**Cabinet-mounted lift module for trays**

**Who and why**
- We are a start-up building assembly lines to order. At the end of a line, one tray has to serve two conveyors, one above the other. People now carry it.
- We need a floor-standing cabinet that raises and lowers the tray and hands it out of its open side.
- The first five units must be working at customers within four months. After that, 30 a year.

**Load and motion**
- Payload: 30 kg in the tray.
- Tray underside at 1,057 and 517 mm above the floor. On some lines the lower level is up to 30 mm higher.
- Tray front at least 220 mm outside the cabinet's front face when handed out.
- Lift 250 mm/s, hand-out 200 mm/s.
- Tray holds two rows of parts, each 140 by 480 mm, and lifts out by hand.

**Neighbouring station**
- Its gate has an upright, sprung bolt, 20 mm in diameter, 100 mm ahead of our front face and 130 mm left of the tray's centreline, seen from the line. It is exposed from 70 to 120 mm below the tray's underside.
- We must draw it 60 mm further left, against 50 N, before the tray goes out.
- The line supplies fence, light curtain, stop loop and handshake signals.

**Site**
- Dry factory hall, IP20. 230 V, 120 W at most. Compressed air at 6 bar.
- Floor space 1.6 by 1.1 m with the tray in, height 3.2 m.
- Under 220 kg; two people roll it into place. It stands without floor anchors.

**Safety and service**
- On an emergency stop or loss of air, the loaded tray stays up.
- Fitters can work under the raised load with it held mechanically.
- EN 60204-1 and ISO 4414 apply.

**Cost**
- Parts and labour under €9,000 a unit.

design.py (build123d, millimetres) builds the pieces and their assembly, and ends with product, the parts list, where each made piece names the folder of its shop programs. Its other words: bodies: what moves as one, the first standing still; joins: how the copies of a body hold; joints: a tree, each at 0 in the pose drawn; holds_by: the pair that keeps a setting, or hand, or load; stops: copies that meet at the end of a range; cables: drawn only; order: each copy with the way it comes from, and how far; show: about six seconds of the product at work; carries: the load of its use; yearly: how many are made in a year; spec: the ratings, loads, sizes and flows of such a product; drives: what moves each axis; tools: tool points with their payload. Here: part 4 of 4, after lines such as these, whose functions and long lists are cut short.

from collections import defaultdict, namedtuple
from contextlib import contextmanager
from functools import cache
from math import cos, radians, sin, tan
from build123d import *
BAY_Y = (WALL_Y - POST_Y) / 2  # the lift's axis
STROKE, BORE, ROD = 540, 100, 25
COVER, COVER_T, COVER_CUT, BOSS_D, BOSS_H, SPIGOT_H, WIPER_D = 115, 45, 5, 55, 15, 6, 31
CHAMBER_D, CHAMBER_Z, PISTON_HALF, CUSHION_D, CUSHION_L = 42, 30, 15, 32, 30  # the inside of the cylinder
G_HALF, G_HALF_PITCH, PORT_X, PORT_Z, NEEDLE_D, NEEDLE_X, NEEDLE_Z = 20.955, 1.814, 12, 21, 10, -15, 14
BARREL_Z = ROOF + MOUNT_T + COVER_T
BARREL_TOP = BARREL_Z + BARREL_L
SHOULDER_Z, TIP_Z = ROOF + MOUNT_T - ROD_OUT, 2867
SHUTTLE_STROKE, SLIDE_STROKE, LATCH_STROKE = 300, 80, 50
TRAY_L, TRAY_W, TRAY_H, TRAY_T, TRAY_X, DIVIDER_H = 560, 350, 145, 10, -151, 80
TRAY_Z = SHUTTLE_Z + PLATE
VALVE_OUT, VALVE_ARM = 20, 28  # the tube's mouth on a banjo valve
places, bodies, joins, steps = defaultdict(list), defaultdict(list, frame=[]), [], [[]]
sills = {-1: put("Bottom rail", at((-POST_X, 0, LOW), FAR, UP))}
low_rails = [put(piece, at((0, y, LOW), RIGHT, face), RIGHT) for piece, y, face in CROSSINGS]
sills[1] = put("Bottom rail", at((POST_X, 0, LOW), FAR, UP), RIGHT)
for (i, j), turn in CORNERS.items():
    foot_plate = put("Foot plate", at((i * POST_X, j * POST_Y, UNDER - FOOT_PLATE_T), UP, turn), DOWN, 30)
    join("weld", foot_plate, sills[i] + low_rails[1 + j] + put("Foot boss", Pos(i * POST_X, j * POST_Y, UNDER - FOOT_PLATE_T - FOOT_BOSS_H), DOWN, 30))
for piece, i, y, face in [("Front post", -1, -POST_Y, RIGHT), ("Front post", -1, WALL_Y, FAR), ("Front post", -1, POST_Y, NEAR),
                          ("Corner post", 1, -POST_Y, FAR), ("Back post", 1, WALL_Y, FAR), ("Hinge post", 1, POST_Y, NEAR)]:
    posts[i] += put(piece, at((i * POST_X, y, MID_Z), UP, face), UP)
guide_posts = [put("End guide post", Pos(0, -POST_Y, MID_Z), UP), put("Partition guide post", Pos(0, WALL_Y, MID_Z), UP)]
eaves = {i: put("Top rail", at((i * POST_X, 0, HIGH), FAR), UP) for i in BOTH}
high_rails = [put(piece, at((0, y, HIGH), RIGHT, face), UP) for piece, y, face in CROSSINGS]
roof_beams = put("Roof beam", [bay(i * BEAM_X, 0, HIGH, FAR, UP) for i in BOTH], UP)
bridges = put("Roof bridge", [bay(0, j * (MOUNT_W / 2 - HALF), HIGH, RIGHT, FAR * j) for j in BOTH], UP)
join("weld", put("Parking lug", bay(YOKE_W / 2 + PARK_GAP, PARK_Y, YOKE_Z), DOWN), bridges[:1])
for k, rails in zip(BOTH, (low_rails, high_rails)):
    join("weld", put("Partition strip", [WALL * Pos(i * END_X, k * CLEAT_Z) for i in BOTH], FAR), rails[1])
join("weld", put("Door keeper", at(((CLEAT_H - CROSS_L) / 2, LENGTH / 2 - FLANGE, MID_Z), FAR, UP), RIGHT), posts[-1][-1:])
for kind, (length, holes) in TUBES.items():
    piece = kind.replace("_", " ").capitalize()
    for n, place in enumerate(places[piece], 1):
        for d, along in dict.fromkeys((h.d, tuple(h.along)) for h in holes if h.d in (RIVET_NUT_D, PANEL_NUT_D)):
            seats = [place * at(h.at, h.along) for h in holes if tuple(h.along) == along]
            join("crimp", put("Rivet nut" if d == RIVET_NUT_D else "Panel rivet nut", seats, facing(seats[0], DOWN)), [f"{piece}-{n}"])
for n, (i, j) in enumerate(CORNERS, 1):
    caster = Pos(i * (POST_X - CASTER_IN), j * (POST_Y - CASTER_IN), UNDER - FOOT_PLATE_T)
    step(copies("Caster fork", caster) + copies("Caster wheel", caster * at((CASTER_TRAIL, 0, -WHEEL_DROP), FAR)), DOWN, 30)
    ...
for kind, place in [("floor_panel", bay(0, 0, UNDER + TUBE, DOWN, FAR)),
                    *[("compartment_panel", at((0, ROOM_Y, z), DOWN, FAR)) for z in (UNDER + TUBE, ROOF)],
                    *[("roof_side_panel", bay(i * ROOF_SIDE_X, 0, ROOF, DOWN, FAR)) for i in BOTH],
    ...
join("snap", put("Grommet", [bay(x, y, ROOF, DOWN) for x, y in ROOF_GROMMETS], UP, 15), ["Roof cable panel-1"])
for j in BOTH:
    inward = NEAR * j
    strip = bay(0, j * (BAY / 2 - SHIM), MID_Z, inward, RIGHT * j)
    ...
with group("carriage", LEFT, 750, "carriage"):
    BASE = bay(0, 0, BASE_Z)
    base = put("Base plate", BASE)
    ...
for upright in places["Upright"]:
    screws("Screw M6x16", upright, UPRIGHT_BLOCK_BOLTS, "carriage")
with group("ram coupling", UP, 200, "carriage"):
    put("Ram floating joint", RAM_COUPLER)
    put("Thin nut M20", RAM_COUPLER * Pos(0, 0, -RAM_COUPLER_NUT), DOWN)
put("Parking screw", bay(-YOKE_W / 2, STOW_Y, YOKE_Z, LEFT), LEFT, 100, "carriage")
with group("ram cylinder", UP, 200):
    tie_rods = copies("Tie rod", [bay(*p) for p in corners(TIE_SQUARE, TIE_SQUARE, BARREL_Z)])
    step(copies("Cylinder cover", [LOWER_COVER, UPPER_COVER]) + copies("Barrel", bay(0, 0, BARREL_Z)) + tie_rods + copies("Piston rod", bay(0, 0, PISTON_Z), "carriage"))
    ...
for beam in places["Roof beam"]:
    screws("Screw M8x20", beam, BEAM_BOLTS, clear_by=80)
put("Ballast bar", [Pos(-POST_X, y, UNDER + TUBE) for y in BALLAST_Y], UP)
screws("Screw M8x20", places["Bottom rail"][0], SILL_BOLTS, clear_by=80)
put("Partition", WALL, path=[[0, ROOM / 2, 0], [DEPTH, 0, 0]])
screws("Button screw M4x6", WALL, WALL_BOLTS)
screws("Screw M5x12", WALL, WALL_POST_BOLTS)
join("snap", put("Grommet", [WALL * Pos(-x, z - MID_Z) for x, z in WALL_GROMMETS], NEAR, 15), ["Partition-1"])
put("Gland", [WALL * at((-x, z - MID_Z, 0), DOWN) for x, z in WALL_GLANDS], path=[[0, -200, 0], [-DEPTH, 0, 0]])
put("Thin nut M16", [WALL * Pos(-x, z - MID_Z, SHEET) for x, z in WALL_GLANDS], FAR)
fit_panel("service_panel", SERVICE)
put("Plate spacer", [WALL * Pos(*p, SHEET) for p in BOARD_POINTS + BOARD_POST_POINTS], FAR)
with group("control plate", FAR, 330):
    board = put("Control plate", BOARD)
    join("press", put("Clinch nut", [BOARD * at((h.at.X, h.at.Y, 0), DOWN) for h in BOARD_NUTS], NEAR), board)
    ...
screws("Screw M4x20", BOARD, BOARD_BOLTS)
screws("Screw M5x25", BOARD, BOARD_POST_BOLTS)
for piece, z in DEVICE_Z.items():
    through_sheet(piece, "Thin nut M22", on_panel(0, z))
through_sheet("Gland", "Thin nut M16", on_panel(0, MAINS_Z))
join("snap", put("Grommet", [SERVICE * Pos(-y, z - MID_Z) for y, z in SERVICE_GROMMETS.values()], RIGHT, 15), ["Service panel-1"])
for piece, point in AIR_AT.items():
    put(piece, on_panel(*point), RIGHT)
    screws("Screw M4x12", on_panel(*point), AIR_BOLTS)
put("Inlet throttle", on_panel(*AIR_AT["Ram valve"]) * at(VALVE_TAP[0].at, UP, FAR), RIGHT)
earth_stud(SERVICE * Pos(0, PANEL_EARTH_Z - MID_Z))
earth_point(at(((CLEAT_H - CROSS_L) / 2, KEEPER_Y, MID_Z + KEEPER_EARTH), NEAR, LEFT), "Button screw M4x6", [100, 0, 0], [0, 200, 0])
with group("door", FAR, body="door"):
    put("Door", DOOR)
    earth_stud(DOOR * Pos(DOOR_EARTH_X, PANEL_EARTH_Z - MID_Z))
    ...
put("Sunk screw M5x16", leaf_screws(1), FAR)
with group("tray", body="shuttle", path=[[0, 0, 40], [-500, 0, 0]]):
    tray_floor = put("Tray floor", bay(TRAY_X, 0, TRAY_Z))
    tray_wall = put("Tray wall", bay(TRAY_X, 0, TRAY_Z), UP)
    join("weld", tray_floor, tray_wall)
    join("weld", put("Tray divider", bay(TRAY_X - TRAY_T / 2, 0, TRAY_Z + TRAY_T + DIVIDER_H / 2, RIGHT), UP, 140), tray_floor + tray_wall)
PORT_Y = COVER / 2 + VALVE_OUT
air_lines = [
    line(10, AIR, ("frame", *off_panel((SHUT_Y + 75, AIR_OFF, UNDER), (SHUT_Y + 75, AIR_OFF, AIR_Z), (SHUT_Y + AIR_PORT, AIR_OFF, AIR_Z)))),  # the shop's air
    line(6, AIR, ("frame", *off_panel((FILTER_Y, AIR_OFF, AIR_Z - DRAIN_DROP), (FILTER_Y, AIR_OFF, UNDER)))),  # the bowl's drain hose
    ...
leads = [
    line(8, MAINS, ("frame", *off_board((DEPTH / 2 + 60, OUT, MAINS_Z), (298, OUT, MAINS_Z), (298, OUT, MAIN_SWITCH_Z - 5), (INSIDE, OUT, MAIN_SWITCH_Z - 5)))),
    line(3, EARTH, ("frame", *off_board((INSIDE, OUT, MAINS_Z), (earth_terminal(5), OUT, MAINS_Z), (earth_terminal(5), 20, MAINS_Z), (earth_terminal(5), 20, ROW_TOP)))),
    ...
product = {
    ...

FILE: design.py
    "stops": [
        {"joint": "lift", "at": 0, "between": ["Piston rod-1", "Cylinder cover-2"]},
        {"joint": "lift", "at": -STROKE, "between": ["Stop pad-1", "Cylinder cover-2"]},
        *[{"joint": joint, "at": end, "between": pair} for joint, stroke, pair in [
            ("shuttle", SHUTTLE_STROKE, ["Shuttle cylinder rod-1", "Shuttle cylinder-1"]), ("front slide", SLIDE_STROKE, ["Slide cylinder rod-1", "Slide cylinder-1"]),
            ("latch", LATCH_STROKE, ["Latch cylinder table-1", "Latch cylinder-1"])] for end in (0, stroke)],
        {"joint": "door", "at": 0, "between": ["Door-1", "Door keeper-1"]},
        {"joint": "door", "at": 180, "between": ["Hinge door leaf-1", "Hinge frame leaf-1"]},
    ],

    # Peak is the piston's push at 6 bar, and rated is 70% of it; the three small cylinders pull with 247, 103 and 103 N.
    # The ram only lifts. The carriage sinks by its weight, 570 N empty and 865 N loaded, against 300 N of seal friction at most;
    # The loaded shuttle brings 0.9 J to its air cushions. A stalled front slide puts 11 N m on the latch's guide and 20 N m on its own block, which bears 57.
    "drives": [
        {"joint": "lift", "by": ["Barrel-1", "Piston rod-1"], "rated": 3090, "peak": 4420, "speed": 250},
        {"joint": "shuttle", "by": ["Shuttle cylinder-1", "Shuttle cylinder rod-1"], "rated": 205, "peak": 294, "speed": 200},
        {"joint": "front slide", "by": ["Slide cylinder-1", "Slide cylinder rod-1"], "rated": 84, "peak": 120, "speed": 200},
        {"joint": "latch", "by": ["Latch cylinder-1", "Latch cylinder table-1"], "rated": 84, "peak": 120, "speed": 200},
    ],
    "tools": [{"on": "Tray floor-1", "at": [TRAY_X, BAY_Y, TRAY_Z + TRAY_T], "payload_kg": 30}],
    "carries": [{"on": ["Tray floor-1"], "newtons": 300}],
    # Rails
    #   230 V, 6 A: gland - main switch - breaker - power supply. The earth core and the leads to power supply, frame, door and service panel
    #   each have an earth terminal of their own; the DIN rail joins these, and bonds the control plate.
    #   24 V, 5 A: power supply - fuse row - terminal row; its 20 W of heat leave through 2.5 m2 of panels.
    #     F1, 2 A: controller, safety relay and the safe rail (1.1 A). F2, 1 A: sensors and loop cable (0.2 A). F3, 1 A: guard socket (0.5 A).
    #   24 V safe, 6 A contacts: safety relay - terminal row - common of the outputs Q0 to Q8 (0.4 A).
    #   Terminal row: 15 inputs, 11 outputs, the safe rail, 6 points of fused 24 V and 7 of 0 V.
    #   Air, 6 bar, all outside the compartment: shut-off valve - filter regulator - dump valve - pressure switch - ram valve (10 mm) and manifold (8 mm).
    #   Up: ram valve - inlet throttle - port valve - lower chamber. The throttle meters the air in, so a first stroke is no faster than any other.
    #   Down: the valve's other port opens the check through the 4 mm pilot line, and the port valve meters the air out. The upper chamber only breathes.
    # Outputs
    #   Q0, Q1 ram valve, a lead to each coil; Q2 to Q7 the two coils each of shuttle, front slide and latch, by the loop cable and the junction box;
    #   Q8 dump valve; Q9 ready and Q10 tray presented, to the line by the guard socket.
    # Inputs
    #   I0, I1 ram reed switches, through the roof; I2 pressure switch; I3 start button; I4 to I9 the small cylinders' end switches, I10 station sensor,
    #   I11 tray sensor and I12 shuttle home, by the junction box and the loop cable; I13 safety relay closed; I14 request and I15 line clear, by the guard socket.
    # Stop
    #   The stop button, and the line's light curtain and stop loop (guard socket), open the safety relay, which drops all coils and dumps the air.
    #   Every valve goes to its middle: the pilot check holds the carriage, and the closed centres hold shuttle, front slide and latch where they are.
    #   Reset only closes the relay; air and motion wait for Start. Leads of 3 mm and more carry both poles, the earth and power supply leads apart.
    #   Lock-out: the bleed valve lets the carriage down on its collar or its parking screw, and the overrides vent the small cylinders.
    #   The open side has no guard of its own: the line's fence and curtain must keep hands from it.
    "cables": air_lines + leads,
    "order": steps[0],
    "show": [
        {"move": {"lift": -STROKE}, "seconds": 2.2},
        {"move": {"latch": LATCH_STROKE}, "seconds": 0.3},
        {"move": {"front slide": SLIDE_STROKE}, "seconds": 0.4},
        {"move": {"shuttle": SHUTTLE_STROKE}, "seconds": 1.5},
        {"move": {"shuttle": 0, "front slide": 0}, "seconds": 1.5},
        {"move": {"latch": 0}, "seconds": 0.3},
        {"move": {"lift": 0}, "seconds": 2.2},
    ],
    "spec": {"grams": 196000, "size": [None, None, TIP_Z], "volts": 230, "watts": 120, "ip": 20,
             "loads": [{"in": "Barrel-1", "bar": 6}, {"on": "Tray floor-1", "newtons": 300, "way": [0, 0, -1], "at": [TRAY_X - TRAY_W / 4, BAY_Y, TRAY_Z + TRAY_T]}],
             "mates": [["Cylinder cover-1", "G1/2"], ["Piston rod-1", "M20x1.5"]],
             "flows": [{"of": "air", "bar": 6, "bore": 6, "in": [VALVE_ARM - PORT_X - 2, BAY_Y + PORT_Y, BARREL_Z - PORT_Z], "out": [BORE / 3, BAY_Y, BARREL_Z + 50]},
                       {"of": "air", "bar": 0, "bore": 4, "in": [PORT_X, BAY_Y + COVER / 2, BARREL_TOP + PORT_Z],
                        "out": [0, BAY_Y - (CUSHION_D + CHAMBER_D) / 4, BARREL_TOP + PORT_Z]}]},
}
